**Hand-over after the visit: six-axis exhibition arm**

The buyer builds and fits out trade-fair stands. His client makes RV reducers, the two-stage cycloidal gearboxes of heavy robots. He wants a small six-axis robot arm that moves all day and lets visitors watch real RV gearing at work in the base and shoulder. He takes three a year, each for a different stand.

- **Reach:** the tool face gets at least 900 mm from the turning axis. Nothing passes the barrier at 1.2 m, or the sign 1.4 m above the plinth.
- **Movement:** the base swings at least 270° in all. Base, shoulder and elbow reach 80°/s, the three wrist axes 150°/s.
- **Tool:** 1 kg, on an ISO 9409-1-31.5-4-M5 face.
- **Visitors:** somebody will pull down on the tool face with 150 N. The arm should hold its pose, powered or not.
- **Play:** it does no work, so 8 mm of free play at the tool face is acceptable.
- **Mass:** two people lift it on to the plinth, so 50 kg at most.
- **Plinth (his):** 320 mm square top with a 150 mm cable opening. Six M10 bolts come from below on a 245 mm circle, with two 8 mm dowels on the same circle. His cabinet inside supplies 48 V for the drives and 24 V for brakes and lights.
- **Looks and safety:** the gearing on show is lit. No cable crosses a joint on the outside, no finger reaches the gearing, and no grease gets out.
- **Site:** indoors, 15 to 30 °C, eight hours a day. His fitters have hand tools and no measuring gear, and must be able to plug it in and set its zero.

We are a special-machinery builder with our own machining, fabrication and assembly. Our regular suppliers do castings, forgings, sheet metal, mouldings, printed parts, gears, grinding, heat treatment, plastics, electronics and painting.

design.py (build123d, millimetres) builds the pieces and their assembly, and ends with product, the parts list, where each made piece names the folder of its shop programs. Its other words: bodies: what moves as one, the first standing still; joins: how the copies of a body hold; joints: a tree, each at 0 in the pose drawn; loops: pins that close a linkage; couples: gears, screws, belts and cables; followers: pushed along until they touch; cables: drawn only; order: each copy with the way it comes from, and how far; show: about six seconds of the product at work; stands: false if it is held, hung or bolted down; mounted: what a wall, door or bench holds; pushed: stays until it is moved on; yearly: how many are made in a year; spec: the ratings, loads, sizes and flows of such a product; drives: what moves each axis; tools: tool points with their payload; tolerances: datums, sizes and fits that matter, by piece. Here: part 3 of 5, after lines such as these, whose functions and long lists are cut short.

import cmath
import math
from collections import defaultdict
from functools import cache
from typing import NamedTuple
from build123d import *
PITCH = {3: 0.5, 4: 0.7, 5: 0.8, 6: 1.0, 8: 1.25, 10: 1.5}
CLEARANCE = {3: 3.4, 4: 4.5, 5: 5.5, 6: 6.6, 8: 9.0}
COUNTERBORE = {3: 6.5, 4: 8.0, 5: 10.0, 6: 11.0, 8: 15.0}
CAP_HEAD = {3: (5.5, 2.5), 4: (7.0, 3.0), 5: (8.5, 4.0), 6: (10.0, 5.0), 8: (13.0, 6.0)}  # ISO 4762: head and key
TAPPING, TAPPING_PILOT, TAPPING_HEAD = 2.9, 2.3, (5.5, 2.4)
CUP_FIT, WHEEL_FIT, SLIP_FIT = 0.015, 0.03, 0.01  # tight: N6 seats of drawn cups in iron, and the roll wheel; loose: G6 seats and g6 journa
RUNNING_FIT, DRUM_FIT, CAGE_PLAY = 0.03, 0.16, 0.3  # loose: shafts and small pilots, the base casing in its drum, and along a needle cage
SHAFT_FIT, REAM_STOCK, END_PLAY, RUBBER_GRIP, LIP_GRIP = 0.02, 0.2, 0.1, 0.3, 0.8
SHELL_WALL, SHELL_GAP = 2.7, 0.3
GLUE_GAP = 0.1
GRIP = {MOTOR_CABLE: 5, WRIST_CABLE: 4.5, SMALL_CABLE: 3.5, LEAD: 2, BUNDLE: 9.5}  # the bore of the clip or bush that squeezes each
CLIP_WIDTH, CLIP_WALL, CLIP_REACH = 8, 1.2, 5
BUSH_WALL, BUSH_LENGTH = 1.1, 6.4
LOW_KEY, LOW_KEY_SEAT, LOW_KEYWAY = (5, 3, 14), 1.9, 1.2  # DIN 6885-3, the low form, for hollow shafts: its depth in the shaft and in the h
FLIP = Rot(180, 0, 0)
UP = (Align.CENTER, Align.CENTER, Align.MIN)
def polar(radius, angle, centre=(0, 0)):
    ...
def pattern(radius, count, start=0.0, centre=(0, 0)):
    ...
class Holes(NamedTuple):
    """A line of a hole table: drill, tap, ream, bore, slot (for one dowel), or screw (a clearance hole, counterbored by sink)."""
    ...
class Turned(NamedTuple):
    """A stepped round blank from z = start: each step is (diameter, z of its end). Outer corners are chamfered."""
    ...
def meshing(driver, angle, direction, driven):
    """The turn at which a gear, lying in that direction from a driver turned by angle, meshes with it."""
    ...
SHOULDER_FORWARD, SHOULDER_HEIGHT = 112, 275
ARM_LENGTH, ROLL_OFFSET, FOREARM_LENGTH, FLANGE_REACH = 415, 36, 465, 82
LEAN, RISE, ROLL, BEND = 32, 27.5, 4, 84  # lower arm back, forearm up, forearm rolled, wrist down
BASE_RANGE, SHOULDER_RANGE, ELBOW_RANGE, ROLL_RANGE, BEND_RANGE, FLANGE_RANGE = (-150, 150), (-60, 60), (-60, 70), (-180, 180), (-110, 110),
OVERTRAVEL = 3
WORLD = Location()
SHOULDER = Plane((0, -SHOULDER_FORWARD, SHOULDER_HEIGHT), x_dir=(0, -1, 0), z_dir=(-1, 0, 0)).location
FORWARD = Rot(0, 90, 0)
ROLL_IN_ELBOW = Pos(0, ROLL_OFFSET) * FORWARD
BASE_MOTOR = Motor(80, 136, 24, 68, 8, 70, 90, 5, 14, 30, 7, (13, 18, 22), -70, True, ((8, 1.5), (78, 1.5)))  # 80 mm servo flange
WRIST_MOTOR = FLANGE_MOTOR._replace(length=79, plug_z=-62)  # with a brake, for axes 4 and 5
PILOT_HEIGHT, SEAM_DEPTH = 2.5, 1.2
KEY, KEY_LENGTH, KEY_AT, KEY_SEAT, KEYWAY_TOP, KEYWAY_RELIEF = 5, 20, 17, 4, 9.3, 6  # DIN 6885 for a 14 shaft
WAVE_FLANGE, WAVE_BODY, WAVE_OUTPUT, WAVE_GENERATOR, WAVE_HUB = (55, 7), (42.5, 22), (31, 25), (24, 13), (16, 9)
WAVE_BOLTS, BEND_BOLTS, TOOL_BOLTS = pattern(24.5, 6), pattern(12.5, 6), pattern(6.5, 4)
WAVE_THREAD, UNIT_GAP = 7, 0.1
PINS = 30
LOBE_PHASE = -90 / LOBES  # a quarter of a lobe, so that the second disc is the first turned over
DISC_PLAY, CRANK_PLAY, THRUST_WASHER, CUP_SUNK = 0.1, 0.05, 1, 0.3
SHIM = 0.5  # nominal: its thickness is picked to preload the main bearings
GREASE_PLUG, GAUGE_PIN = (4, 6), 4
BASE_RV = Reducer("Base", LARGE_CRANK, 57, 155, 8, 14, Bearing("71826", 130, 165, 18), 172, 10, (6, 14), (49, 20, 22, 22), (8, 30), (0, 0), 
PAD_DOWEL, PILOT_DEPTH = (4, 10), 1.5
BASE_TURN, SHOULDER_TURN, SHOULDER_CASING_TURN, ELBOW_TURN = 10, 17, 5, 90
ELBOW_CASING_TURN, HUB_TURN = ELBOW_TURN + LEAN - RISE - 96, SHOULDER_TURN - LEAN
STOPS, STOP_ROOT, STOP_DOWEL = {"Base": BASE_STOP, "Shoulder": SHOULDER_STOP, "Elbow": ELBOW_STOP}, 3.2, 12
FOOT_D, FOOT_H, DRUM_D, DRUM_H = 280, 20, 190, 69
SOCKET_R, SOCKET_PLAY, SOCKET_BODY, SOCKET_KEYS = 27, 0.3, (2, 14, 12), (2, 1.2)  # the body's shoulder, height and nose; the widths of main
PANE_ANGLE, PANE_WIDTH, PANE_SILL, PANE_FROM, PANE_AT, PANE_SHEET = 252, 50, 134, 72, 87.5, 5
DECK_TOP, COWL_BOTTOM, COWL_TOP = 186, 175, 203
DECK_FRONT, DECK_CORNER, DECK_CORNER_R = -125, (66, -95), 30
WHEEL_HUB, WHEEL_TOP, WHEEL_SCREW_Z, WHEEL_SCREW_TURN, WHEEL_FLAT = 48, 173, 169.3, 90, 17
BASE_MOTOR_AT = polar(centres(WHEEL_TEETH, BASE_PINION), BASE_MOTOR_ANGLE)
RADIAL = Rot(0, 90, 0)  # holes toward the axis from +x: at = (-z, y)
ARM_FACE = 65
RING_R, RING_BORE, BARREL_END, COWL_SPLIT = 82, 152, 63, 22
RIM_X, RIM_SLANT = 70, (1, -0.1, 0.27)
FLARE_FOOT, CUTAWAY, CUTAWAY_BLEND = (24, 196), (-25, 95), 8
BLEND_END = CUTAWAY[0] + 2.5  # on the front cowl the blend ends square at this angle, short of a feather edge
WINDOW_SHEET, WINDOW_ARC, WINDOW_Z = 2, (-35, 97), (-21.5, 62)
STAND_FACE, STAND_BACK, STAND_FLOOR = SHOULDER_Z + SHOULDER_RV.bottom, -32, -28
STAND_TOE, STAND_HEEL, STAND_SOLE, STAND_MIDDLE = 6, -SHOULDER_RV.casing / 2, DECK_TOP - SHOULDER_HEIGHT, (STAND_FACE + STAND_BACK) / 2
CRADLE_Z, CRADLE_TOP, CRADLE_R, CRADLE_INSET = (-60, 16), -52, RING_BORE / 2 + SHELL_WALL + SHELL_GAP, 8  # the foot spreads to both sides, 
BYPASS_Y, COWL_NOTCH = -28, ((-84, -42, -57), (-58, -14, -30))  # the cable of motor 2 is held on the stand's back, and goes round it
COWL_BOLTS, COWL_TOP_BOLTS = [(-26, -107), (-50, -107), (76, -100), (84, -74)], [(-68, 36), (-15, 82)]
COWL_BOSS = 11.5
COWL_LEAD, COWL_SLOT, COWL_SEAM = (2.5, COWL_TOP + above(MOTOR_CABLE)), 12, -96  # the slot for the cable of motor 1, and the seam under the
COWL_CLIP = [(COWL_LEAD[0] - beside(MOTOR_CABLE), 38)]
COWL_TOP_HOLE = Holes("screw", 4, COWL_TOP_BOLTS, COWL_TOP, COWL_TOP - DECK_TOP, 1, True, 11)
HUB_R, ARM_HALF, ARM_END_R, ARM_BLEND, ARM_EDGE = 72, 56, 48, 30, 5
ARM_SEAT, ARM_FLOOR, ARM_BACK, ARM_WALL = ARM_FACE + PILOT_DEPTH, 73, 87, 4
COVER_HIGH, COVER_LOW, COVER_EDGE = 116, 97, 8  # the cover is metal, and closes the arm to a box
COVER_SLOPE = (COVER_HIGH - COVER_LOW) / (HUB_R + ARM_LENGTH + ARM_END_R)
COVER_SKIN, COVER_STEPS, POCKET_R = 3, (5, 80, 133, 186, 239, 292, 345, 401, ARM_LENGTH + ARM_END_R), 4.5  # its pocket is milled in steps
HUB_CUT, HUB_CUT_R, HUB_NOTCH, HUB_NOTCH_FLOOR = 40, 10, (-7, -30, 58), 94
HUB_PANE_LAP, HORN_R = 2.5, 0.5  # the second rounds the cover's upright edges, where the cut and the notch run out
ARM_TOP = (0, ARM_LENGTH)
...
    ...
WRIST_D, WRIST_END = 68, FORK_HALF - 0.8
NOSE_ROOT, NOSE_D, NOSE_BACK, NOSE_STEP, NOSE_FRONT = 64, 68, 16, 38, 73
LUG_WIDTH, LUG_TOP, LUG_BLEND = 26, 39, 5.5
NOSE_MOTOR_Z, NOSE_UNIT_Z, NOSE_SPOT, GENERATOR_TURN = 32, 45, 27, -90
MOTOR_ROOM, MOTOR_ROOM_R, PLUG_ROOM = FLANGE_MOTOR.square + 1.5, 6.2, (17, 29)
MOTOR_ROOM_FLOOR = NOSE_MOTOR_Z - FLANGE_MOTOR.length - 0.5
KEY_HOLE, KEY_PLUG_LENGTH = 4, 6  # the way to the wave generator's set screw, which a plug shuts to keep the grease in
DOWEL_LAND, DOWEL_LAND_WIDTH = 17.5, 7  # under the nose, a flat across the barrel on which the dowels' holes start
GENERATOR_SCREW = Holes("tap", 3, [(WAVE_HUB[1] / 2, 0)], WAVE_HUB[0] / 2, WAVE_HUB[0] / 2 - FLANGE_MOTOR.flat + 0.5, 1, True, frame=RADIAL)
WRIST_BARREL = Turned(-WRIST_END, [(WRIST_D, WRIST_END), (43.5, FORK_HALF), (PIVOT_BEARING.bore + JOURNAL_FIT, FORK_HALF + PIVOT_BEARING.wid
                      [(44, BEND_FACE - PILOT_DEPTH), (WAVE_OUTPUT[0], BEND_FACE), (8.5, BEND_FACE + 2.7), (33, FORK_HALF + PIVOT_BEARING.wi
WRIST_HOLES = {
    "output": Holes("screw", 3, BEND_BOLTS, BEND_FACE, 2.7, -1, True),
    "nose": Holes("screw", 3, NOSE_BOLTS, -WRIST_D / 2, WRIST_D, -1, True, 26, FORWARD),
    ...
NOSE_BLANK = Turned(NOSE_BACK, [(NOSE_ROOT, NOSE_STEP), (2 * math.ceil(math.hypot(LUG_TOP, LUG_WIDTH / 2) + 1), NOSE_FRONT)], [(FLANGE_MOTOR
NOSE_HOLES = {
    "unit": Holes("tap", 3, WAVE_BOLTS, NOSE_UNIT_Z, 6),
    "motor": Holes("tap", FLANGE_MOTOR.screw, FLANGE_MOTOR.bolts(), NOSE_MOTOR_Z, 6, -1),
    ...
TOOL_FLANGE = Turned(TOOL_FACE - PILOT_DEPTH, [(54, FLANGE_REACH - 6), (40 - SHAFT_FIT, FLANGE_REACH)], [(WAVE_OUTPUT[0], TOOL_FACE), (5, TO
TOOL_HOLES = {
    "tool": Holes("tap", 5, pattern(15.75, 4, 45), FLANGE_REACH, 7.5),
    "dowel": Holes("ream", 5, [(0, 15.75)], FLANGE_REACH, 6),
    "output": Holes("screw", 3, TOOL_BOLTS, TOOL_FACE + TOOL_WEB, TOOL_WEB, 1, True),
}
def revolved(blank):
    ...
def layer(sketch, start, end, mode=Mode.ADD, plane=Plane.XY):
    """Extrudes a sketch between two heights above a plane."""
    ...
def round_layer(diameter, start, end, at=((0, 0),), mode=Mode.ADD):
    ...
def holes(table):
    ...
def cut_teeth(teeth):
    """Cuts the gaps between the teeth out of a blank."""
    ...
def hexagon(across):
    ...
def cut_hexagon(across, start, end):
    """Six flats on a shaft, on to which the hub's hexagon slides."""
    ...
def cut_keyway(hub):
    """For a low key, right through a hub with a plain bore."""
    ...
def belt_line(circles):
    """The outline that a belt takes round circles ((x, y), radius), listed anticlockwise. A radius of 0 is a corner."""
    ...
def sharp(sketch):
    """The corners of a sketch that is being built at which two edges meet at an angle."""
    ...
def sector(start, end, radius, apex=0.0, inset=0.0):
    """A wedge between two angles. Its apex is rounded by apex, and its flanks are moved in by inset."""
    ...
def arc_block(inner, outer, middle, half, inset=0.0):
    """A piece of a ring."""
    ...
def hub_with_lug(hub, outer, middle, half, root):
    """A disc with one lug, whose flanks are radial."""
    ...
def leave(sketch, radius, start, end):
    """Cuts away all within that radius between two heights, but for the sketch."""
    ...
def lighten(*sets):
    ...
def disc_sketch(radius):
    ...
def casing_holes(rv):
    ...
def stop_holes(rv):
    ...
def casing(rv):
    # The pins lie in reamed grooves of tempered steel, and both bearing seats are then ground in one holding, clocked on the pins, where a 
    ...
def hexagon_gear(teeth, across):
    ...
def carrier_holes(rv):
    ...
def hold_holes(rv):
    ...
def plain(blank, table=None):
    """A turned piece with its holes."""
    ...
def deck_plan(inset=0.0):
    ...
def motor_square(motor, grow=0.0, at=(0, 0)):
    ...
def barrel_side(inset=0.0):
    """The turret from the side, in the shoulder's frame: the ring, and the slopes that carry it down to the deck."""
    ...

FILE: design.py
@cache
def turret_cowl():
    side, far = Plane(SHOULDER), -(DECK_CORNER[0] + DECK_CORNER_R)
    rim = Plane((RIM_X, -SHOULDER_FORWARD, SHOULDER_HEIGHT), z_dir=RIM_SLANT)
    with BuildPart() as barrel:
        layer(barrel_side(), far, BARREL_END, plane=side)
        split(bisect_by=rim, keep=Keep.BOTTOM)
        fillet(barrel.faces().sort_by(SortBy.AREA).filter_by(lambda f: f.normal_at().X > 0.9)[-1].edges().filter_by(lambda e: e.center().Z > COWL_TOP), 3)
    with BuildPart() as cutaway:
        layer(sector(*CUTAWAY, 100), -COWL_SPLIT, BARREL_END, plane=side)
        fillet(cutaway.edges().sort_by_distance(side.from_local_coords((*polar(RING_R, CUTAWAY[0]), -COWL_SPLIT)))[0], CUTAWAY_BLEND)
    with BuildPart() as skirt:
        layer(deck_plan(), COWL_BOTTOM, COWL_TOP)
        fillet(skirt.edges().group_by(Axis.Z)[-1], 4)
    with BuildSketch() as hollow:  # under and behind the well of motor 2, where the stand's foot lies
        add(barrel_side(SHELL_WALL))
        Circle(CRADLE_R - SHELL_GAP, mode=Mode.SUBTRACT)
        with Locations((STAND_TOE + 20, 0)):
            Rectangle(FOOT_D, -STAND_SOLE, align=Align.MAX, mode=Mode.INTERSECT)
    with BuildPart() as room:
        layer(hollow.sketch, far + SHELL_WALL, STAND_BACK, plane=side)
        split(bisect_by=rim.offset(-SHELL_WALL), keep=Keep.BOTTOM)
        round_layer(12, DECK_TOP, SHOULDER_HEIGHT, COWL_BOLTS[2:], Mode.SUBTRACT)
        layer(barrel_side(SHELL_WALL), STAND_BACK - SHELL_GAP, BARREL_END - SHELL_WALL, plane=side)
        layer(disc_sketch(RING_R - SHELL_WALL), 0, BARREL_END, plane=side)
        layer(deck_plan(SHELL_WALL), COWL_BOTTOM, DECK_TOP)
        with BuildPart(mode=Mode.ADD):
            layer(deck_plan(SHELL_WALL), DECK_TOP, COWL_TOP - SHELL_WALL)
            with Locations((0, -25, 0)):
                Box(300, 200, 300, align=(Align.CENTER, Align.MAX, Align.MIN), mode=Mode.SUBTRACT)
        round_layer(12, DECK_TOP, COWL_TOP, COWL_TOP_BOLTS + COWL_CLIP, Mode.SUBTRACT)
        with Locations((-BARREL_END - 1, COWL_BOLTS[0][1] + 6, DECK_TOP)):
            Box(BARREL_END + COWL_BOLTS[0][0] + 7, 60, COWL_BOSS, align=(Align.MIN, Align.MAX, Align.MIN), mode=Mode.SUBTRACT)
    with BuildPart() as part:
        add(barrel.part)
        add(skirt.part)
        add(room.part, mode=Mode.SUBTRACT)
        layer(disc_sketch(RING_BORE / 2), far - 30, 0, Mode.SUBTRACT, side)
        add(cutaway.part, mode=Mode.SUBTRACT)
        for shift in (0, -12):  # the opening round motor 1 runs out at the split
            with BuildPart(mode=Mode.SUBTRACT):
                layer(motor_square(BASE_MOTOR, SHELL_GAP, (BASE_MOTOR_AT[0] + shift, BASE_MOTOR_AT[1])), DECK_TOP, COWL_TOP + 10)
                split(bisect_by=Plane.YZ.offset(COWL_SPLIT))
        holes({"deck": Holes("drill", TAPPING_PILOT, COWL_BOLTS, DECK_TOP, COWL_BOSS, -1), "top": COWL_TOP_HOLE, "clip": Holes("screw", 3, COWL_CLIP, COWL_TOP, COWL_TOP - DECK_TOP, 1, True)})
    return part.part


def make_right_cowl():
    with BuildPart() as part:
        add(turret_cowl())
        split(bisect_by=Plane.YZ.offset(COWL_SPLIT + 0.1))
        with Locations(SHOULDER * Pos(*COWL_NOTCH[0])):
            Box(*(high - low for low, high in zip(*COWL_NOTCH)), align=Align.MIN, mode=Mode.SUBTRACT)
    return part.part


def front_of_seam(gap):
    with Locations((0, COWL_SEAM + gap, SHOULDER_HEIGHT)):
        Box(FOOT_D, FOOT_D, FOOT_D, align=(Align.CENTER, Align.MAX, Align.MAX), mode=Mode.INTERSECT if gap < 0 else Mode.SUBTRACT)


def make_front_cowl():
    with BuildPart() as part:
        add(turret_cowl())
        split(bisect_by=Plane.YZ.offset(COWL_SPLIT - 0.1), keep=Keep.BOTTOM)
        front_of_seam(-0.1)
        layer(sector(BLEND_END, CUTAWAY[1], 100), -COWL_SPLIT, 0, Mode.SUBTRACT, Plane(SHOULDER))
    return part.part


def make_left_cowl():
    with BuildPart() as part:
        add(turret_cowl())
        split(bisect_by=Plane.YZ.offset(COWL_SPLIT - 0.1), keep=Keep.BOTTOM)
        front_of_seam(0.1)
        with BuildSketch(Plane.XZ.offset(-5)):  # open at the split, so that the cable need not be threaded
            with Locations((COWL_SPLIT, COWL_LEAD[1] - 1)):
                SlotCenterToCenter(2 * (COWL_SPLIT - COWL_LEAD[0]), COWL_SLOT)
        extrude(amount=-20, mode=Mode.SUBTRACT)
    return part.part


WINDOW_R = RING_R - SHELL_WALL - GLUE_GAP


def make_shoulder_window():  # keeps fingers out of the cutaway
    with BuildPart() as part:
        with BuildSketch(Plane.XY.offset(WINDOW_Z[0])):
            Circle(WINDOW_R)
            Circle(WINDOW_R - WINDOW_SHEET, mode=Mode.SUBTRACT)
            add(sector(*WINDOW_ARC, 120), mode=Mode.INTERSECT)
        extrude(amount=WINDOW_Z[1] - WINDOW_Z[0])
    return part.part


# ---------------------------------------------------------------- lower arm


def arm_outline(inset=0.0):
    with BuildSketch() as sketch:
        add(belt_line([((0, 0), ARM_HALF - inset), (ARM_TOP, ARM_END_R - inset)]))
        Circle(HUB_R - inset)
        fillet(sharp(sketch), ARM_BLEND + inset)
    return sketch.sketch


def hub_cut(grow=0.0):
    """The sector that is cut out of the hub to show a spur gear."""
    return sector(HUB_TURN - HUB_CUT, HUB_TURN + HUB_CUT, 110, HUB_CUT_R + grow, -grow)


def hub_pane(grow=0.0):
    with BuildSketch() as sketch:
        add(hub_cut(HUB_PANE_LAP + grow))
        Circle(HUB_R - 1 + 30 * grow, mode=Mode.INTERSECT)
    return sketch.sketch


def arm_pocket(*solid):
    with BuildSketch() as pocket:
        add(arm_outline(ARM_WALL))
        for sketch in (hub_cut(3), *solid):
            add(sketch, mode=Mode.SUBTRACT)
        with Locations(*COVER_BOLTS, *COVER_DOWELS):
            Circle(COVER_BOSS, mode=Mode.SUBTRACT)
        offset(amount=-POCKET_R)  # rounds its corners for the cutter
        offset(amount=POCKET_R)
    return pocket.sketch

def arm_panels():
    with BuildSketch() as sketch:
        for start, end in ARM_PANELS:
            with Locations((0, (start + end) / 2)):
                RectangleRounded(ARM_PANEL_WIDTH, end - start, 10)
    return sketch.sketch


def make_lower_arm():
    with BuildPart() as part:
        layer(arm_outline(), ARM_FACE, ARM_BACK)
        fillet(part.edges().group_by(Axis.Z)[0], ARM_EDGE)
        layer(hub_cut(), ARM_FACE, ARM_BACK, Mode.SUBTRACT)
        layer(hub_cut(HUB_PANE_LAP + GLUE_GAP), ARM_FACE, ARM_SEAT + WINDOW_SHEET + GLUE_GAP, Mode.SUBTRACT)
        layer(arm_pocket(), ARM_FLOOR, ARM_BACK, Mode.SUBTRACT)
        layer(arm_panels(), ARM_PANEL_FLOOR, ARM_FLOOR, Mode.SUBTRACT)
        with BuildSketch(Plane.XY.offset(ARM_FACE)):  # the spot boards shine through these
            with Locations(*[Pos(*at) * Rot(0, 0, turn) for at, turn in SPOTS]):
                RectangleRounded(*SPOT_SLOT, 3.2)
        extrude(amount=ARM_FLOOR - ARM_FACE, mode=Mode.SUBTRACT)
        holes(ARM_HOLES)
    return part.part


def make_hub_pane():  # keeps fingers off the spur gears
    with BuildPart() as part:
        extrude(hub_pane(), WINDOW_SHEET)
    return part.part


def hub_notch(grow=0.0):
    back, low, high = HUB_NOTCH
    with BuildSketch() as notch:
        with Locations(Rot(0, 0, -LEAN) * Pos(back - grow, low - grow)):
            RectangleRounded(120, high - low + 2 * grow, 10 + grow, align=(Align.MIN, Align.MIN))
    return notch.sketch


def cover_plan(notched=False):
    """The cover's outline under the floor of its notch, or above it, with the tips of both horns rounded."""
    with BuildSketch() as sketch:
        add(arm_outline())
        add(hub_cut(), mode=Mode.SUBTRACT)
        if notched:
            add(hub_notch(), mode=Mode.SUBTRACT)
        fillet(sharp(sketch), HORN_R)
    return sketch.sketch


def cover_pockets():
    """Each step of the cover's pocket, and the height of its ceiling. The shallowest comes first."""
    steps = [(arm_pocket(), HUB_NOTCH_FLOOR - COVER_SKIN)]
    for end in COVER_STEPS[::-1]:
        with BuildSketch() as beyond:
            with Locations((0, end)):
                Rectangle(2 * HUB_R, ARM_LENGTH * 2, align=(Align.CENTER, Align.MIN))
        steps.append((arm_pocket(hub_notch(COVER_SKIN), beyond.sketch), round(COVER_HIGH - COVER_SLOPE * (end + HUB_R) - COVER_SKIN, 1)))
    return steps


def make_arm_cover():
    with BuildPart() as part:
        layer(arm_outline(), ARM_BACK, COVER_HIGH + 1)
        split(bisect_by=Plane((0, -HUB_R, COVER_HIGH), z_dir=(0, COVER_SLOPE, 1)), keep=Keep.BOTTOM)
        fillet(part.faces().sort_by(Axis.Z)[-1].edges(), COVER_EDGE)
        layer(arm_outline(-1) - cover_plan(), ARM_BACK, HUB_NOTCH_FLOOR, Mode.SUBTRACT)
        layer(arm_outline(-1) - cover_plan(notched=True), HUB_NOTCH_FLOOR, COVER_HIGH + 1, Mode.SUBTRACT)
        for sketch, ceiling in cover_pockets():
            layer(sketch, ARM_BACK, ceiling, Mode.SUBTRACT)
        holes(COVER_HOLES)
    return part.part


# ---------------------------------------------------------------- elbow and roll drive


def housing_side(grow=0.0):
    corner = HOUSING_R - HOUSING_CORNER
    return belt_line([((0, 0), HOUSING_R + grow), ((corner, corner), HOUSING_CORNER + grow)])


def make_elbow_housing():
    with BuildPart() as part:
        layer(housing_side(), HOUSING_RIGHT, HOUSING_LEFT)
        lighten(HOUSING_CHAMBER)
        holes(HOUSING_HOLES)
    return part.part


def make_elbow_guard():
    return plain(ELBOW_GUARD)


def make_elbow_ring():
    return plain(ELBOW_RING)


def gearbox_outline(grow=0.0):
    (x, y), corner = ROLL_MOTOR_AT, WRIST_MOTOR.square / 2 - 5.5
    right, below, left = [(at, LID_BOSS + grow) for at in LID_BOLTS[:3]]
    return belt_line([right, ((x + corner, y + corner), 7 + grow), ((x - corner, y + corner), 7 + grow), (COUNTER_AT, COUNTER_WHEEL.tip / 2 + 1 + GEARBOX_WALL + grow),
                      left, (LID_DOWELS[0], 4.5 + grow), below, ((10, -6), 28 + grow)])


def make_roll_gearbox():
    with BuildSketch() as pocket:
        Circle(ROLL_TEETH.tip / 2 + 1.3)
        with Locations(COUNTER_AT):
            Circle(COUNTER_WHEEL.tip / 2 + 1)
        with Locations(ROLL_MOTOR_AT):
            Circle(9)
    with BuildPart() as part:
        layer(gearbox_outline(), GEARBOX_BACK, GEARBOX_FRONT)
        layer(motor_square(WRIST_MOTOR, 1.5, ROLL_MOTOR_AT), ROLL_PAD, GEARBOX_BACK)
        layer(pocket.sketch, GEARBOX_FLOOR, GEARBOX_FRONT, Mode.SUBTRACT)
        holes(GEARBOX_HOLES)
    return part.part


def make_roll_lid():
    with BuildPart() as part:
        layer(gearbox_outline(), GEARBOX_FRONT, LID_FRONT)
        holes(LID_HOLES)
    return part.part


def make_roll_barrel():
    return plain(ROLL_BARREL, ROLL_BARREL_HOLES)


def make_bearing_cap():
    with BuildPart() as part:
        with BuildSketch():
            Circle(CAP_D / 2)
            Circle(CAP_BORE / 2, mode=Mode.SUBTRACT)
            with Locations(*CAP_BOLTS):
                Circle(CLEARANCE[3] / 2, mode=Mode.SUBTRACT)
        extrude(amount=CAP_SHEET)
        layer(arc_block(CAP_LUG_R, CAP_D / 2, CAP_LUG_ANGLE, CAP_LUG), CAP_SHEET, CAP_LUG_TOP)
    return part.part


def make_drag_ring():
    (_, rib_start), (across, end) = DRAG_RING.outside
    rib = across / 2 + 1, CAP_LUG_ANGLE + 180, DRAG_RIB
    with BuildPart() as part:
        revolved(DRAG_RING)
        leave(hub_with_lug(DRAG_SLEEVE / 2, *rib, STOP_ROOT), CAP_D, rib_start, TUBE_FLANGE - DRAG_PLAY)
        leave(arc_block(DRAG_SLEEVE / 2 + 0.3, *rib), CAP_D, TUBE_FLANGE - DRAG_PLAY, end)
    return part.part


def tube_notch():
    with BuildSketch() as sketch:
        add(arc_block(NOTCH_FLOOR, CAP_D / 2, CAP_LUG_ANGLE + 180, DRAG_RIB + DRAG_SLACK))
        fillet([v for v in sharp(sketch) if math.hypot(v.X, v.Y) < NOTCH_FLOOR + 1], NOTCH_R)
    return sketch.sketch


def make_roll_tube():
    with BuildPart() as part:
        revolved(TUBE)
        add(ROLL_KEY * make_low_key(), mode=Mode.SUBTRACT)
        with BuildSketch(Plane.XY.offset(ROLL_TEETH.start)):
            Circle(CIRCLIP[1] / 2)
            Circle(CIRCLIP[0] / 2, mode=Mode.SUBTRACT)
        extrude(amount=-CIRCLIP[2] - 0.1, mode=Mode.SUBTRACT)
        layer(tube_notch(), TUBE_FLANGE, TUBE_FRONT, Mode.SUBTRACT)
        holes(TUBE_HOLES)
    return part.part


def make_roll_spacer():
    return plain(ROLL_SPACER)


def make_roll_wheel():
    with BuildPart() as part:
        revolved(ROLL_WHEEL)
        cut_keyway(ROLL_WHEEL)
        cut_teeth(ROLL_TEETH)
    return part.part


def make_counter_wheel():
    return hexagon_gear(COUNTER_WHEEL, COUNTER_HEXAGON)


def make_countershaft():
    with BuildPart() as part:
        revolved(COUNTERSHAFT)
        cut_hexagon(COUNTER_HEXAGON, GEARBOX_FLOOR, COUNTER_WHEEL.end)
        cut_teeth(COUNTER_PINION)
    return part.part


def cone_section(row, inset):
    """A full oval between x0, x1, y0 and y1: its powers above and below are 2 for an ellipse, and more for a squarer one."""
    z, x0, x1, y0, y1, above, below = row
    points = []
    for k in range(32):
        c, s = polar(1, 360 * k / 32)
        power = above if s > 0 else below
        reach = (abs(c) ** power + abs(s) ** power) ** (-1 / power)
        points.append(((x0 + x1) / 2 + ((x1 - x0) / 2 - inset) * reach * c, (y0 + y1) / 2 + ((y1 - y0) / 2 - inset) * reach * s))
    with BuildSketch(Plane.XY.offset(z)) as sketch:
        with BuildLine():
            Spline(points[20:] + points[:20], periodic=True)
        make_face()
    return sketch.sketch


def make_elbow_cone():
    side = Plane(ROLL_IN_ELBOW.inverse())
    x0, x1, y0, y1, thick = CONE_PLATE
    with BuildPart() as lobe:  # over the roll gears
        layer(gearbox_outline(SHELL_GAP + SHELL_WALL), CONE_BACK + thick, CONE_LOBE_FRONT)
        fillet(lobe.edges().group_by(Axis.Z)[-1], 6)
    with BuildPart() as room:
        loft([cone_section(row, 3.2) for row in CONE_ROWS])
        split(bisect_by=Plane.XY.offset(CONE_BACK + SHELL_WALL))
        round_layer(10, LID_FRONT, CONE_LOBE_FRONT, CONE_BOLTS, Mode.SUBTRACT)
    with BuildPart() as part:
        loft([cone_section(row, 0) for row in CONE_ROWS])
        with BuildSketch(Plane.XY.offset(CONE_BACK)):
            with Locations((x0, y0)):
                RectangleRounded(x1 - x0 + 1, y1 - y0, 3, align=(Align.MIN, Align.MIN))
        extrude(amount=thick)
        add(lobe.part)
        add(room.part, mode=Mode.SUBTRACT)
        layer(gearbox_outline(SHELL_GAP), CONE_BACK, LID_FRONT, Mode.SUBTRACT)
        layer(housing_side(SHELL_GAP), HOUSING_RIGHT - SHELL_GAP, ARM_FACE, Mode.SUBTRACT, side)
        holes({"lid": CONE_HOLES})
    return part.part


# ---------------------------------------------------------------- forearm and wrist


def cheek_outline(windows=()):
    with BuildSketch() as outline:
        add(belt_line([((0, 0), CHEEK_R), ((FORE_TAPER + 10, CHEEK_R - 10), 10), ((BLOCK_BACK + 4, CHEEK_TAIL - 6), 4), ((BLOCK_BACK + 4, 6 - CHEEK_TAIL), 4), ((FORE_TAPER + 10, 10 - CHEEK_R), 10)]))
        for at, length, height in windows:
            with Locations(at):
                RectangleRounded(length, height, 6, mode=Mode.SUBTRACT)
    return outline.sketch


def make_right_cheek():
    with BuildPart() as part:
        layer(cheek_outline(RIGHT_WINDOWS), -CHEEK_OUT, -FORK_HALF)
        with BuildSketch(Plane.XY.offset(-CHEEK_OUT)):  # the motor's slide is clamped through these
            with Locations(((BELT_SLACKEN - BELT_TAKE_UP) / 2, 0)):
                with Locations(BEND_MOTOR_AT):
                    SlotCenterToCenter(BELT_TAKE_UP + BELT_SLACKEN, PULLEY_FLANGE + 1)
                with Locations(*SLIDE_BOLTS):
                    SlotCenterToCenter(BELT_TAKE_UP + BELT_SLACKEN, CLEARANCE[4])
        extrude(amount=CHEEK, mode=Mode.SUBTRACT)
        holes(RIGHT_CHEEK_HOLES)
    return part.part


def make_left_cheek():
    with BuildPart() as part:
        layer(cheek_outline(LEFT_WINDOWS), FORK_HALF, CHEEK_OUT)
        round_layer(PIVOT_BOSS[0], CHEEK_OUT, PIVOT_BOSS[1])
        holes(LEFT_CHEEK_HOLES)
    return part.part


def make_motor_slide():
    with BuildPart() as part:
        with BuildSketch(Plane.XY.offset(-FORK_HALF)):
            with Locations(BEND_MOTOR_AT):
                RectangleRounded(*SLIDE[:2], 4)
        extrude(amount=SLIDE[2])
        holes(SLIDE_HOLES)
    return part.part


def make_input_cover():
    return plain(INPUT_COVER, {"unit": INPUT_COVER_HOLES})


def make_bend_shaft():
    with BuildPart() as part:
        revolved(BEND_SHAFT)
        for flat, start, end in ((PULLEY_FLAT, BEND_SHAFT.start, PULLEY_FACE), (WRIST_MOTOR.flat, INPUT_COLLAR, WAVE_GENERATOR[1])):
            with Locations((flat, 0, start)):
                Box(WRIST_MOTOR.shaft, WRIST_MOTOR.shaft, end - start, align=(Align.MIN, Align.CENTER, Align.MIN), mode=Mode.SUBTRACT)
    return part.part


def make_forearm_block():
    from_back = (Align.MIN, Align.CENTER, Align.CENTER)
    with BuildPart() as part:
        with Locations((BLOCK_BACK, 0, 0)):
            Box(BLOCK_FRONT - BLOCK_BACK, 2 * CHEEK_TAIL + 2, 2 * FORK_HALF, align=from_back)
        with Locations((BLOCK_BACK + BLOCK, 0, 0)):
            Box(BLOCK_FRONT - BLOCK_BACK, 2 * CHEEK_R, 2 * (FORK_HALF - BLOCK_ARM), align=from_back, mode=Mode.SUBTRACT)
        holes(BLOCK_HOLES)
    return part.part


def fork_gap():
    """The room between the cheeks, seen from above."""
    with BuildSketch() as sketch:
        RectangleRounded(2 * FORK_DEPTH, 2 * FORK_HALF, FORK_R)
    return sketch.sketch


def make_fork_liner():
    front = FORK_R - FORK_DEPTH - math.sqrt(FORK_R**2 - (FORK_R - LINER_LIP) ** 2)
    with BuildPart() as part:
        with Locations((LINER_BACK, 0, 0)):
            Box(front - LINER_BACK, 2 * CHEEK_R, 2 * FORK_HALF, align=(Align.MIN, Align.CENTER, Align.CENTER))
        layer(fork_gap(), -FORE_R, FORE_R, Mode.SUBTRACT, Plane.XZ)
        with Locations((LINER_BACK, 0, 0)):
            Box(16, 2 * CHEEK_R - 8, 2 * FORK_HALF - 28, mode=Mode.SUBTRACT)
        holes({way: Holes("drill", TAPPING_PILOT, LINER_BOLTS, way * FORK_HALF, 11.5, way) for way in (1, -1)})
    return part.part


def forearm_body(inset):
    sections = []
    for k, (x, half, high, edge) in enumerate(FORE_ROWS):
        with BuildSketch(Plane.YZ.offset(x)) as section:
            RectangleRounded(2 * (high - inset), 2 * (half - inset * (1.2 if 1 < k < 3 else 1)), edge - inset)
        sections.append(section.sketch)
    with BuildPart() as part:
        with BuildSketch():
            Circle(FORE_R - inset)
            Rectangle(-FORE_TAPER, 2 * (FORE_R - inset), align=(Align.MAX, Align.CENTER))
        extrude(amount=FORE_HALF - inset, both=True)
        fillet([e for e in part.edges() if abs(e.center().Z) > FORK_HALF and e.center().X > FORE_TAPER + 1], FORE_EDGE - inset)
        loft(sections)
    return part.part


@cache
def forearm_skin():
    with BuildPart() as part:
        add(forearm_body(0))
        add(forearm_body(SHELL_WALL), mode=Mode.SUBTRACT)
        layer(fork_gap(), -FORE_R - 1, FORE_R + 1, Mode.SUBTRACT, Plane.XZ)
    return part.part


def make_right_shell():
    with BuildPart() as part:
        add(forearm_skin())
        split(bisect_by=Plane.XY.offset(-0.1), keep=Keep.BOTTOM)
        round_layer(2 * SHELL_BOSS, 1.5 - FORE_HALF, -CHEEK_OUT, HIDDEN_BOLTS)
        holes({"inserts": Holes("drill", INSERT[0], HIDDEN_BOLTS, -CHEEK_OUT, INSERT[1] + 3)})
    return part.part


def make_left_shell():
    with BuildPart() as part:
        round_layer(2 * SHELL_BOSS + 1, CHEEK_OUT, FORE_HALF, SHELL_BOLTS)
        add(forearm_body(SHELL_WALL / 2), mode=Mode.INTERSECT)
        add(forearm_skin())
        split(bisect_by=Plane.XY.offset(0.1))
        holes({"cheek": SHELL_HOLES})
    return part.part


def motor_room(plug):
    with BuildSketch() as sketch:
        RectangleRounded(MOTOR_ROOM, MOTOR_ROOM, MOTOR_ROOM_R)
        if plug:
            RectangleRounded(PLUG_ROOM[1], PLUG_ROOM[0], MOTOR_ROOM_R, align=(Align.MAX, Align.CENTER))
    return sketch.sketch


def bend_groove():
    start, sweep = BEND_STOP_ANGLE - BEND_RANGE[1] - OVERTRAVEL, BEND_RANGE[1] - BEND_RANGE[0] + 2 * OVERTRAVEL
    with BuildSketch() as sketch:
        with BuildLine() as path:
            CenterArc((0, 0), BEND_STOP_R, start, sweep)
        SlotArc(path.wire(), BEND_GROOVE[0])
    return sketch.sketch


def dowel_land():
    with BuildSketch() as sketch:
        Rectangle(DOWEL_LAND_WIDTH, 2 * WRIST_D)
    return sketch.sketch


def make_wrist_barrel():
    with BuildPart() as part:
        revolved(WRIST_BARREL)
        layer(bend_groove(), -WRIST_END, BEND_GROOVE[1] - WRIST_END, Mode.SUBTRACT)
        layer(motor_room(True), MOTOR_ROOM_FLOOR, WRIST_D / 2, Mode.SUBTRACT, Plane(FORWARD))
        layer(dowel_land(), DOWEL_LAND, WRIST_D / 2, Mode.SUBTRACT, Plane(FORWARD))
        holes(WRIST_HOLES)
    return part.part


def make_wrist_nose():
    with BuildSketch() as front:
        Circle(NOSE_D / 2)
        Rectangle(LUG_WIDTH, LUG_TOP, align=(Align.CENTER, Align.MIN))
        fillet(front.vertices().filter_by(lambda v: 1 < v.Y < LUG_TOP - 1), LUG_BLEND)
        fillet(front.vertices().group_by(Axis.Y)[-1], 2)
    with BuildPart() as part:
        revolved(NOSE_BLANK)
        layer(front.sketch, NOSE_BACK, NOSE_FRONT, Mode.INTERSECT)
        layer(motor_room(False), NOSE_BACK, NOSE_MOTOR_Z, Mode.SUBTRACT)
        holes(NOSE_HOLES)
        Cylinder(WRIST_D / 2, 2 * NOSE_D, rotation=(0, 90, 0), mode=Mode.SUBTRACT)  # saddle on the wrist barrel
    return part.part


def make_tool_flange():
    return plain(TOOL_FLANGE, TOOL_HOLES)


# ---------------------------------------------------------------- bought parts


@cache
def make_ring(outside, bore, width):
    with BuildPart() as part:
        round_layer(outside, 0, width)
        if bore:
            round_layer(bore, 0, width, mode=Mode.SUBTRACT)
    return part.part


@cache
def bearing_ring(outside, bore, width):
    return plain(Turned(0, [(outside, width)], [(bore, width)], 0.3))


def make_inner_ring(bearing):
    return bearing_ring(bearing.shoulder, bearing.bore, bearing.width)


def make_outer_ring(bearing):
    return bearing_ring(bearing.outside, bearing.shoulder + UNIT_GAP, bearing.width)


def make_main_inner_ring(bearing):
    return plain(Turned(0, bearing.track(), [(bearing.bore, bearing.width)], 0.3))


def make_main_outer_ring(bearing):
    return plain(Turned(0, [(bearing.outside, bearing.width)], bearing.track(UNIT_GAP), 0.3))


def make_needle_cage(crank):
    return make_ring(crank.cage, crank.eccentric, crank.width - CAGE_PLAY)


def make_needle_cup(crank):
    return bearing_ring(crank.bearing.outside, crank.bearing.bore, crank.bearing.width)


def make_thrust_washer(crank):
    return make_ring(crank.washer, crank.bearing.bore + UNIT_GAP, THRUST_WASHER)


@cache
def make_lip_seal(seal):
    """Its lip and its open side are at z = 0."""
    with BuildPart() as part:
        revolved(Turned(0, [(seal.outside + RUBBER_GRIP, seal.width)], [(seal.bore - LIP_GRIP, 2), (seal.bore + 1.5, seal.width)], 0.4))
        with BuildSketch():
            Circle(seal.outside / 2 - 1.3)
            Circle(seal.bore / 2 + 2, mode=Mode.SUBTRACT)
        extrude(amount=seal.width - 1.5, mode=Mode.SUBTRACT)
    return part.part


def make_needle_roller(rv):
    return make_ring(rv.pin, 0, 2 * (rv.land - DISC_PLAY))


def hexagon_socket(size, key, top):
    layer(hexagon(key), top - 0.55 * size, top, Mode.SUBTRACT)


@cache
def make_cap_screw(size, length):
    head, key = CAP_HEAD[size]
    with BuildPart() as part:
        round_layer(size, -length, 0)
        round_layer(head, 0, size)
        chamfer(part.edges().group_by(Axis.Z)[-1], size / 10)
        hexagon_socket(size, key, size)
    return part.part


@cache
def make_set_screw(size, length):
    with BuildPart() as part:
        round_layer(size, -length, 0)
        chamfer(part.edges().group_by(Axis.Z)[0], 0.12 * size)
        hexagon_socket(size * 0.7, size / 2, 0)
    return part.part


@cache
def make_tapping_screw(length):
    head, height = TAPPING_HEAD
    with BuildPart() as part:
        round_layer(TAPPING, -length, 0)
        chamfer(part.edges().group_by(Axis.Z)[0], 1)
        round_layer(head, 0, height)
        fillet(part.edges().group_by(Axis.Z)[-1], 1)
    return part.part


@cache
def make_dowel(size, length):
    return plain(Turned(0, [(size, length)], edge=size / 10))


@cache
def make_key():
    """As it lies in the shaft of a motor."""
    with BuildPart() as part:
        with BuildSketch(Plane.YZ.offset(KEY_SEAT)):
            with Locations((0, KEY_AT)):
                SlotOverall(KEY_LENGTH, KEY, rotation=90)
        extrude(amount=KEY)
    return part.part


def low_key_plan():
    with BuildSketch(Plane.YZ) as sketch:
        SlotOverall(LOW_KEY[2], LOW_KEY[0], rotation=90)
    return sketch.sketch


@cache
def make_low_key():
    """It lies along z, on x = 0."""
    with BuildPart() as part:
        extrude(low_key_plan(), LOW_KEY[1])
    return part.part


@cache
def make_insert():
    return plain(Turned(-INSERT[1], [(INSERT[0], 0)], [(3, 0)], 0))


@cache
def make_nut(size, across, height):
    with BuildPart() as part:
        layer(hexagon(across), 0, height)
        round_layer(size, 0, height, mode=Mode.SUBTRACT)
    return part.part


@cache
def make_clip(groove, outside, thickness, mouth):
    """An E-clip or a retaining ring, open toward +x."""
    with BuildPart() as part:
        add(make_ring(outside, groove, thickness))
        Box(outside, mouth, thickness, align=(Align.MIN, Align.CENTER, Align.MIN), mode=Mode.SUBTRACT)
    return part.part


@cache
def make_stop_pad(stop):
    with BuildPart() as part:
        Box(*stop.pad_size, align=UP)
    return part.part


@cache
def make_cable_clip(bore):
    """A P-clip on z = 0: its screw is at the origin, and the cables run along y on its -x side."""
    radius = bore / 2
    with BuildPart() as part:
        with BuildSketch(Plane.XZ):
            with Locations((-radius - CLIP_REACH, radius + CLIP_WALL)):
                Circle(radius + CLIP_WALL)
            with Locations((-radius - CLIP_REACH, 0)):
                Rectangle(radius + CLIP_REACH + CLIP_WIDTH / 2, CLIP_WALL, align=(Align.MIN, Align.MIN))
            with Locations((-radius - CLIP_REACH, radius + CLIP_WALL)):
                Circle(radius, mode=Mode.SUBTRACT)
        extrude(amount=CLIP_WIDTH / 2, both=True)
        round_layer(CLEARANCE[3], 0, CLIP_WALL, mode=Mode.SUBTRACT)
    return part.part


@cache
def make_cable_bush(hole, grip=0):
    return plain(Turned(-BUSH_LENGTH, [(hole + RUBBER_GRIP, 0), (hole + 2, 1)], [(grip or hole - 2 * BUSH_WALL, 1)], 0.3))


@cache
def make_blanking_plug():
    return plain(Turned(-KEY_PLUG_LENGTH, [(KEY_HOLE + RUBBER_GRIP, 0)], edge=0.3))


@cache
def make_panel_socket(socket):
    (shoulder, height, nose), bore = SOCKET_BODY, socket.thread - 3.7
    with BuildPart() as part:
        revolved(Turned(-nose, [(socket.thread, 0), (socket.thread + 2 * shoulder, height)], [(bore, -3), (0, height)]))
        for width, angle in zip(SOCKET_KEYS, (0, socket.coding)):
            with Locations(Rot(0, 0, angle) * Pos(bore / 2, 0, 1 - nose)):
                Box(1.6, width, nose - 1, align=UP)
    return part.part

@cache
def make_motor_case(motor):
    cap = -motor.length + motor.cap
    with BuildPart() as part:
        layer(motor_square(motor), cap, 0)
        for back, width in motor.seams:
            leave(motor_square(motor, -SEAM_DEPTH), motor.square, -back - width, -back)
        with BuildSketch(Plane.XY.offset(cap)):  # the corners are relieved for the screws
            with Locations(*[Rot(0, 0, a) * Pos(motor.circle / 2 + motor.square / 4, 0) for a in (45, 135, 225, 315)]):
                SlotCenterToCenter(motor.square / 2, COUNTERBORE[motor.screw] + 0.5)
        extrude(amount=-cap - motor.flange, mode=Mode.SUBTRACT)
        with BuildSketch(Plane.XY.offset(cap)):  # encoder cap
            Rectangle(motor.cap_square, motor.cap_square)
            chamfer(vertices(), min(motor.cap_square / 2, motor.cap_square - motor.circle / math.sqrt(2) + motor.screw + 3))
        extrude(amount=-motor.cap)
        round_layer(motor.pilot - RUNNING_FIT, 0, PILOT_HEIGHT)
        with Locations((motor.plug_x - 1, 0, motor.plug_z)):  # keyed plug for power, brake and encoder
            Box(motor.plug[0] + 2, *motor.plug[1:])
        round_layer(CLEARANCE[motor.screw], -motor.flange, 0, motor.bolts(), Mode.SUBTRACT)
        round_layer(motor.shaft + UNIT_GAP, cap, PILOT_HEIGHT, mode=Mode.SUBTRACT)
    return part.part


def flatted(motor, start, end, grow=0.0):
    """A shaft's section with its flat on +x."""
    with BuildSketch() as section:
        Circle((motor.shaft + grow) / 2)
        with Locations((motor.flat + grow / 2, 0)):
            Rectangle(motor.shaft, motor.shaft, align=(Align.MIN, Align.CENTER), mode=Mode.SUBTRACT)
    layer(section.sketch, start, end, Mode.SUBTRACT if grow > 0 else Mode.ADD)


@cache
def make_motor_shaft(motor):
    with BuildPart() as part:
        round_layer(motor.shaft - SHAFT_FIT, motor.cap - motor.length + UNIT_GAP, motor.shaft_length if motor.keyed else PILOT_HEIGHT + 1)
        if motor.keyed:
            add(make_key(), mode=Mode.SUBTRACT)
        else:
            flatted(motor._replace(shaft=motor.shaft - SHAFT_FIT), PILOT_HEIGHT + 1, motor.shaft_length)
    return part.part


@cache
def make_wave_case():
    with BuildPart() as part:
        round_layer(WAVE_FLANGE[0] - RUNNING_FIT, 0, WAVE_FLANGE[1])
        round_layer(WAVE_BODY[0] - RUNNING_FIT, WAVE_FLANGE[1], WAVE_BODY[1])
        round_layer(WAVE_GENERATOR[0] + UNIT_GAP, 0, WAVE_GENERATOR[1], mode=Mode.SUBTRACT)
        round_layer(WAVE_OUTPUT[0] + UNIT_GAP, WAVE_GENERATOR[1], WAVE_BODY[1], mode=Mode.SUBTRACT)
        round_layer(CLEARANCE[3], 0, WAVE_FLANGE[1], WAVE_BOLTS, Mode.SUBTRACT)
    return part.part


def make_wave_output(bolts, hollow):
    with BuildPart() as part:
        round_layer(WAVE_OUTPUT[0] - RUNNING_FIT, WAVE_GENERATOR[1] + UNIT_GAP, WAVE_OUTPUT[1])
        round_layer(3, WAVE_OUTPUT[1] - WAVE_THREAD - 1, WAVE_OUTPUT[1], bolts, Mode.SUBTRACT)
        if hollow:
            round_layer(INNER_INPUT_BEARING.outside + SLIP_FIT, 0, WAVE_OUTPUT[1], mode=Mode.SUBTRACT)
    return part.part


def make_wave_generator(hub):
    """It has a D bore. On a motor's shaft it has a hub with a set screw too."""
    with BuildPart() as part:
        round_layer(WAVE_GENERATOR[0], 0 if hub else INPUT_COLLAR, WAVE_GENERATOR[1])
        if hub:
            round_layer(WAVE_HUB[0], -WAVE_HUB[1], 0)
            holes({"set screw": GENERATOR_SCREW})
        flatted(WRIST_MOTOR, -WAVE_HUB[1], WAVE_GENERATOR[1], 2 * SHAFT_FIT)
    return part.part


def make_pulley(pulley):
    half, inner = PULLEY_WIDTH / 2, PULLEY_WIDTH / 2 - PULLEY_RIM
    hub = [(pulley.hub[0], half + pulley.hub[1])] if pulley.hub[1] else []
    with BuildPart() as part:
        revolved(Turned(-half, [(PULLEY_FLANGE, -inner), (PULLEY_D, inner), (PULLEY_FLANGE, half), *hub], [(pulley.bore, half + pulley.hub[1])], 0.3))
        round_layer(1.8, -inner, inner, pattern(PULLEY_D / 2 - 0.3, PULLEY_TEETH, 180 / PULLEY_TEETH), Mode.SUBTRACT)
        holes({"set screw": pulley.screw})
    return part.part


def make_belt():
    with BuildPart() as part:
        with BuildSketch():
            with Locations((BEND_MOTOR_AT[0] / 2, 0)):
                SlotCenterToCenter(-BEND_MOTOR_AT[0], PULLEY_D + 2 * BELT_THICK)
                SlotCenterToCenter(-BEND_MOTOR_AT[0], PULLEY_D, mode=Mode.SUBTRACT)
        extrude(amount=BELT_WIDTH / 2, both=True)
    return part.part


# ---------------------------------------------------------------- assembly: where each copy sits, on which body, and in what order

PLACES, BODIES, JOINS, BOUGHT = defaultdict(list), defaultdict(list), [], {}
JOINTS, COUPLES, LOOPS = [], [], []
BACKWARD = Rot(0, -90, 0)
BRIGHT_SCREWS = (5, 20), (5, 30)  # on the flange of motor 1, and in the white well of motor 2


def point(frame, *local):
    return list((frame * Pos(*local)).position)


def way(frame, local=(0, 0, 1)):
    return list((frame * Pos(*local)).position - frame.position)


def put(piece, body, *places):
    """Places copies of a piece on a body, and gives their names."""
    names = [f"{piece}-{len(PLACES[piece]) + k + 1}" for k in range(len(places))]
    PLACES[piece] += places
    BODIES[body] += names
    return names


def join(copies, other, how):
    JOINS.extend([copy, other, how] for copy in copies)


def hinge(name, on, moves, frame, travel=None):
    JOINTS.append({"name": name, "type": "hinge", "on": on, "moves": moves, "at": point(frame, 0, 0, 0), "axis": way(frame)} | ({"range": list(travel)} if travel else {}))


def couple(follows, drive, ratio, *between, **words):
    COUPLES.append({"follows": follows, "drive": drive, "between": list(between)} | ({"ratio": ratio} if ratio else {}) | words)


def thread(size, start, end, male=False, pitch=None):
    return {"male": male, "d": size, "pitch": pitch or PITCH[size], "from": list(start), "to": list(end)}


def side_thread(row):
    """The thread of a bought hub's set screw."""
    return [thread(row.size, row.places()[0].position, row.places(row.depth - 0.5)[0].position)]


def buy(piece, name, **words):
    BOUGHT[piece] = {"bought": name, **words}
    return piece


# Every screw and set screw goes in with medium threadlocker.
class Bench:
    """The steps in which one sub-assembly is built. Each part comes from the +z side of a frame."""

    def __init__(self, name):
        self.name, self.steps = name, []

    def step(self, copies, side, travel=160):
        self.steps.append({"put": copies, "from": way(side), "travel": travel})
        return copies

    def fit(self, piece, body, place, side=None, travel=160):
        return self.step(put(piece, body, place), side or place, travel)[0]

    def mount(self, bench, side, travel=200):
        self.steps.append({"group": bench.name, "steps": bench.steps})
        self.step(["@" + bench.name], side, travel)

    def screws(self, body, frame, seats, size, length, travel=None):
        piece = buy(f"Screw M{size}x{length}", f"ISO4762 M{size}x{length}", finish="zinc steel" if (size, length) in BRIGHT_SCREWS else "blackened steel")
        return self.step(put(piece, body, *[frame * seat for seat in seats]), frame * seats[0], travel or length + 25)

    def tapping_screws(self, body, frame, seats, length):
        piece = buy(f"Tapping screw {length}", f"TAPPING {TAPPING}x{length}")
        self.step(put(piece, body, *[frame * seat for seat in seats]), frame * seats[0], 30)

    def set_screw(self, body, frame, flat, height, size, length, travel=10):
        """Its tip bears on the +x side of a shaft."""
        piece = buy(f"Set screw M{size}x{length}", f"ISO4026 M{size}x{length}", finish="blackened steel")
        return self.fit(piece, body, frame * Pos(flat + length, 0, height) * RADIAL, travel=length + travel)

    def low_key(self, body, place):
        piece = buy("Low key", "parallel key DIN 6885-3 A {}x{}x{}".format(*LOW_KEY), material="steel C45", finish="steel")
        self.fit(piece, body, place, place * RADIAL, 15)

    def dowels(self, body, frame, row, length, into, sunk=None, hard=False):
        size = f"{row.size}x{length}"
        piece = buy(f"Hard dowel {size}", f"hardened dowel pin ISO 8734 A {size}", material="bearing steel 100Cr6", finish="steel") if hard else buy(f"Dowel {size}", f"ISO2338 {size}")
        places = [frame * place for place in row.places(sunk or length / 2)]
        join(self.step(put(piece, body, *places), places[0], 30), into, "press")  # m6 in H7, a drive fit; the soft ones are drawn size for size

    def stop_pads(self, body, frame, name, hosts):
        stop = STOPS[name]
        length, thick, high = stop.pad_size
        piece = buy(f"{name} stop pad", f"polyurethane strip 95 Shore A, {thick} thick, cut to {length:g} x {high:g}", material="TPU", finish="black rubber")
        for pad, host in zip(self.step(put(piece, body, *[frame * place for place in stop.pads()]), frame, 30), hosts):
            join([pad], host, "glue")

    def stop_blocks(self, body, frame, rv):
        stop, table, casing = STOPS[rv.name], casing_holes(rv), f"{rv.name} casing-1"
        places = [frame * Rot(0, 0, angle) for angle in stop.blocks()]
        self.dowels(body, frame, table["stop dowels"], STOP_DOWEL, casing, hard=True)
        blocks = self.step(put(f"{rv.name} stop", body, *places), frame, 40)
        self.screws(body, WORLD, [place * stop_holes(rv)["screw"].seats()[0] for place in places], *stop.fixing[1:3])  # class 12.9
        self.stop_pads(body, frame, rv.name, blocks)

    def plate_fittings(self, rv, body, frame, table, plate):
        """The needle cups and the seal are pressed into a carrier plate beforehand, and its grease ports plugged."""
        crank, (size, length) = rv.crank, GREASE_PLUG
        cup = buy(f"{crank.name} needle cup", f"drawn cup needle bearing {crank.bearing.name}-RS, sealed, {crank.bearing.bore}x{crank.bearing.outside}x{crank.bearing.width}",
                  material="bearing steel 100Cr6", finish="steel", grams=round(0.04 * crank.bearing.outside * crank.bearing.width))
        seats = [frame * place for place in table["crank seats"].places(table["crank seats"].depth)]
        join(self.step(put(cup, body, *seats), seats[0], 50), plate, "press")
        if "seal" in table:
            seal, mouth = buy(f"Lip seal {rv.seal.bore}", f"radial shaft seal DIN 3760 A {rv.seal.name}", material="rubber NBR", finish="black rubber"), frame * table["seal"].places()[0]
            join([self.fit(seal, body, mouth * FLIP, mouth, 50)], plate, "press")
        if "plugs" in table:  # with thread sealant
            plug, mouths = buy("Grease plug", f"ISO4026 M{size}x{length}", finish="blackened steel"), [frame * place for place in table["plugs"].places()]
            self.step(put(plug, body, *mouths), mouths[0], 30)

    def bearings(self, bearing, frames, side, inner, outer, journal="press"):
        """inner and outer: for each bearing, the body of that ring and the copy that it is pressed on or in, or None where it slides home."""
        title, rings = BEARING_GRAMS.get(bearing.name), []
        for ring, share, hosts in (("inner", 0.4, inner), ("outer", 0.6, outer)):
            piece = f"Bearing {bearing.name} {ring} ring"
            if title:
                buy(piece, f"{title[0]} {bearing.name} {bearing.bore}x{bearing.outside}x{bearing.width}", material="bearing steel 100Cr6", finish="steel", grams=round(share * title[1], 1))
            else:
                buy(piece, f"BEARING {bearing.name}")
            for frame, (body, host) in zip(frames, hosts):
                rings += put(piece, body, frame)
                if host:
                    join(rings[-1:], host, journal if ring == "inner" else "press")
        self.step(rings, side)

    def motor(self, name, motor, case_body, rotor_body, frame, turn):
        """The shaft is turned by that angle from the case."""
        rating, grams = MOTORS[name]
        case = put(buy(f"{name} motor case", rating, material="aluminium", finish="black paint", grams=grams), case_body, frame)
        shaft = put(buy(f"{name} motor shaft", rating, material="steel", finish="steel"), rotor_body, frame * Rot(0, 0, turn))
        self.step(case + shaft, frame * FLIP)

    def motor_screws(self, body, frame, motor, length):
        self.screws(body, frame, [Pos(*at, -motor.flange) * FLIP for at in motor.bolts()], motor.screw, length)

    def geared_motor(self, name, gear, piece, body, frame, turn, screw):
        """A motor with its pinion is built aside, put on its pilot and screwed down."""
        aside, rotor, shaft = Bench(f"{name.lower()} motor"), f"{name.lower()} rotor", frame * Rot(0, 0, turn)
        aside.motor(name, gear.motor, body, rotor, frame, turn)
        if gear.motor.keyed:
            key = buy("Key", f"parallel key DIN 6885 A {KEY}x{KEY}x{KEY_LENGTH}", material="steel C45", finish="steel")
            aside.fit(key, rotor, shaft, shaft * RADIAL, 15)
        aside.fit(piece, rotor, shaft)
        aside.set_screw(rotor, shaft * gear.screw_turn, gear.motor.flat, gear.motor.shaft_length / 2, gear.screw, gear.screw)
        self.mount(aside, frame * FLIP)
        self.motor_screws(body, frame, gear.motor, screw)
        hinge(rotor, body, rotor, frame)

    def wave_unit(self, name, ratio, bolts, bodies, frame, turns, side, **generator):
        title = f"flat strain wave reducer unit size 14, ratio {ratio}, greased for life, with cross roller bearing"
        taps = [thread(3, (*at, WAVE_OUTPUT[1]), (*at, WAVE_OUTPUT[1] - WAVE_THREAD - 1)) for at in bolts]
        parts = (("case", {"grams": 215}), ("output", {"grams": 65, "threads": taps}), ("generator", {"grams": 45, **generator}))
        self.step([put(buy(f"{name} reducer {part}", f"{name.lower()} {title}", material="steel", finish="steel", **words), body, frame * Rot(0, 0, turn))[0]
                   for (part, words), body, turn in zip(parts, bodies, turns)], side, 60)

    def bushes(self, body, frame, row, into, grips=0):
        names = (f"Strain relief bush {row.size}", f"strain relief grommet for a {row.size} mm hole, gripping {grips} mm cable") if grips else (f"Cable bush {row.size}", f"rubber grommet bush for a {row.size} mm hole")
        piece = buy(*names, material="rubber EPDM", finish="black rubber")
        join(self.step(put(piece, body, *[frame * place for place in row.places()]), frame * row.places()[0], 20), into, "press")

    def cable_clip(self, body, frame, cable, screw=5, side=None):
        piece = buy(f"Cable clip {GRIP[cable]}", f"nylon P-clip, closing to {GRIP[cable]} mm", material="PA6", finish="black plastic", grams=round(GRIP[cable] / 12, 1))
        self.fit(piece, body, frame, side, 40)
        self.screws(body, frame, [Pos(0, 0, CLIP_WALL)], 3, screw, side and WRIST_D)


BEARING_GRAMS = {"71826": ("sealed angular contact ball bearing", 770), "71821": ("sealed angular contact ball bearing", 310), "71815": ("sealed angular contact ball bearing", 140),
                 "6807": ("sealed ball bearing", 29), "6808": ("sealed ball bearing", 33), "MR106": ("sealed ball bearing", 0.8)}
ENCODER = "battery-less multi-turn absolute encoder"
MOTORS = {"Base": (f"servo motor 80 sq, 48 V 400 W 1.27 Nm, with 1.6 Nm brake and {ENCODER}, long", 2700),
          "Shoulder": (f"servo motor 80 sq, 48 V 400 W 1.27 Nm, with 2 Nm brake and {ENCODER}", 2100),
          "Elbow": (f"servo motor 80 sq, 48 V 200 W 0.64 Nm, with 1.6 Nm brake and {ENCODER}", 1600),
          **{name: (f"{name.lower()} servo motor 40 sq, 48 V 50 W 0.16 Nm, with 0.32 Nm brake and {ENCODER}", 500) for name in ("Roll", "Bend")},
          "Flange": (f"flange servo motor 40 sq, 48 V 50 W 0.16 Nm, with {ENCODER}", 310)}


def sun_turn(rv):
    return meshing(rv.crank.gear, LOBE_PHASE, 180, rv.crank.gear._replace(count=rv.sun))


def crank_frames(rv, frame):
    return [frame * Pos(*at) * Rot(0, 0, LOBE_PHASE) for at in rv.cranks()], [f"{rv.name.lower()} crank {k}" for k in (1, 2, 3)]


def reducer(rv, frame, casing_frame, carrier_body, casing_body):
    """Builds an RV reducer on its carrier. It gives the bench, and the names of the discs."""
    # Pins, discs and cranks run in a fill of clear grease, shut in by sealed bearings, lip seals and the glazing. The spur gears, which are on show, run in a film of it
    bench, crank, low, rear = Bench(f"{rv.name.lower()} reducer"), rv.crank, rv.name.lower(), frame * FLIP
    carrier, casing, hold = (f"{rv.name} {piece}-1" for piece in ("carrier", "casing", "hold flange"))
    shafts, bodies = crank_frames(rv, frame)
    cranks = [put(f"{crank.name} crank", body, shaft)[0] for body, shaft in zip(bodies, shafts)]
    cage = buy(f"{crank.name} needle cage", f"needle cage K{crank.eccentric}x{crank.cage}x{crank.width}", material="bearing steel 100Cr6", finish="steel", grams=round(0.035 * crank.eccentric * crank.width))
    roller = buy(f"{rv.name} pin", f"bearing roller {rv.pin} x {2 * (rv.land - DISC_PLAY)}, graded", material="bearing steel 100Cr6", finish="steel")
    washer = buy(f"{crank.name} thrust washer", f"hardened thrust washer AS {crank.bearing.bore}x{crank.washer}x{THRUST_WASHER}", material="bearing steel 100Cr6", finish="steel")

    def disc_on_cages(k, side):
        body, eccentrics = f"{low} disc {k}", [shaft * Pos(side * crank.throw, 0, side * crank.width / 2) for shaft in shafts]
        piece = f"{rv.name} disc" if rv is not BASE_RV else ("Base upper disc", "Base lower disc")[k - 1]
        aside = Bench(body)
        name = aside.fit(piece, body, frame * Pos(*polar(side * crank.throw, LOBE_PHASE), side * crank.width / 2) * (WORLD if side > 0 else FLIP))
        join(aside.step(put(f"{crank.name} race", body, *eccentrics), rear, 20), name, "press")
        bench.mount(aside, rear)
        bench.step(put(cage, body, *[at * Pos(0, 0, (CAGE_PLAY - crank.width) / 2) for at in eccentrics]), rear)
        hinge(body, bodies[0], body, eccentrics[0])
        LOOPS.extend({"between": [body, bodies[k]], "at": point(eccentrics[k], 0, 0, 0), "axis": way(frame)} for k in (1, 2))
        return name

    def main_bearing(plate, height):
        bench.bearings(rv.main, [frame * Pos(0, 0, height)], rear, [(carrier_body, plate)], [(casing_body, casing)])

    def washers(height):
        bench.step(put(washer, carrier_body, *[shaft * Pos(0, 0, height) for shaft in shafts]), rear)

    for body, shaft in zip(bodies, shafts):
        hinge(body, carrier_body, body, shaft)
    bench.fit(f"{rv.name} carrier", carrier_body, frame)
    bench.plate_fittings(rv, carrier_body, frame, carrier_holes(rv), carrier)
    main_bearing(carrier, rv.land)
    bench.fit(f"{rv.name} casing", casing_body, casing_frame, rear)
    washers(crank.face - THRUST_WASHER)
    discs = [disc_on_cages(1, 1)]
    bench.step(cranks, rear)
    discs.append(disc_on_cages(2, -1))
    washers(-crank.face)
    bench.step(put(roller, casing_body, *[casing_frame * Pos(*at, DISC_PLAY - rv.land) for at in rv.pins()]), rear)
    main_bearing(None, -rv.top)  # pressed in by its outer ring; the hold flange slides into it, and clamps it through the shim
    bench.dowels(carrier_body, frame, carrier_holes(rv)["post dowels"], 2 * rv.post_screw[0] + 4, carrier)
    bench.fit(f"{rv.name} shim", carrier_body, frame * Pos(0, 0, -rv.top - SHIM), rear)
    flange = Bench(f"{low} hold flange")
    flange.fit(f"{rv.name} hold flange", carrier_body, frame)
    flange.plate_fittings(rv, carrier_body, frame, hold_holes(rv), hold)
    bench.mount(flange, rear)
    bench.screws(carrier_body, frame, hold_holes(rv)["screws"].seats(), *rv.post_screw)
    bench.dowels(carrier_body, frame, carrier_holes(rv)["pad dowel"], PAD_DOWEL[1], carrier, PAD_DOWEL[1] / 2 - 0.2)
    if rv is not BASE_RV:
        bench.bushes(carrier_body, frame, hold_holes(rv)["bushes"], hold)
        bench.stop_blocks(casing_body, casing_frame, rv)
    return bench, discs


def spur_gears(bench, rv, frame):
    crank, (shafts, bodies) = rv.crank, crank_frames(rv, frame)
    spurs = bench.step([put(f"{crank.name} spur gear", body, shaft)[0] for body, shaft in zip(bodies, shafts)], frame)
    for body, shaft in zip(bodies, shafts):
        bench.fit(buy(f"{crank.name} E-clip", f"DIN6799 {crank.clip[0]}"), body, shaft * Pos(0, 0, crank.gear.end), shaft * BACKWARD, 12)
    return spurs


def gear_train(rv, discs, spurs, sun_body, sun, carrier_moves, sun_on_casing):
    """The cranks turn PINS times against the carrier for a turn of it in the casing, and the sun drives all three."""
    low = rv.name.lower()
    ratio = rv.spur_ratio + (1 / PINS if sun_on_casing else 0)
    couple(f"{low} crank 1", low, -PINS if carrier_moves else PINS, discs[0], f"{rv.name} casing-1")
    for k, name in enumerate(discs):
        couple(f"{low} disc {k + 1}", f"{low} crank 1", -1, name, f"{rv.name} casing-1")
    couple(sun_body, f"{low} crank 1", -ratio, sun, spurs[0], planet=True)
    for k in (2, 3):
        couple(f"{low} crank {k}", sun_body, -1 / ratio, spurs[k - 1], sun, planet=True)


def from_pose(travel, drawn):
    return travel[0] - drawn, travel[1] - drawn


def centre_turn():
    """The centre gear meshes with its spur gears, and the wheel's set screw faces the pane."""
    turn = BASE_TURN + sun_turn(BASE_RV)
    return turn + 360 / BASE_RV.sun * round((PANE_ANGLE - WHEEL_SCREW_TURN - turn) * BASE_RV.sun / 360)
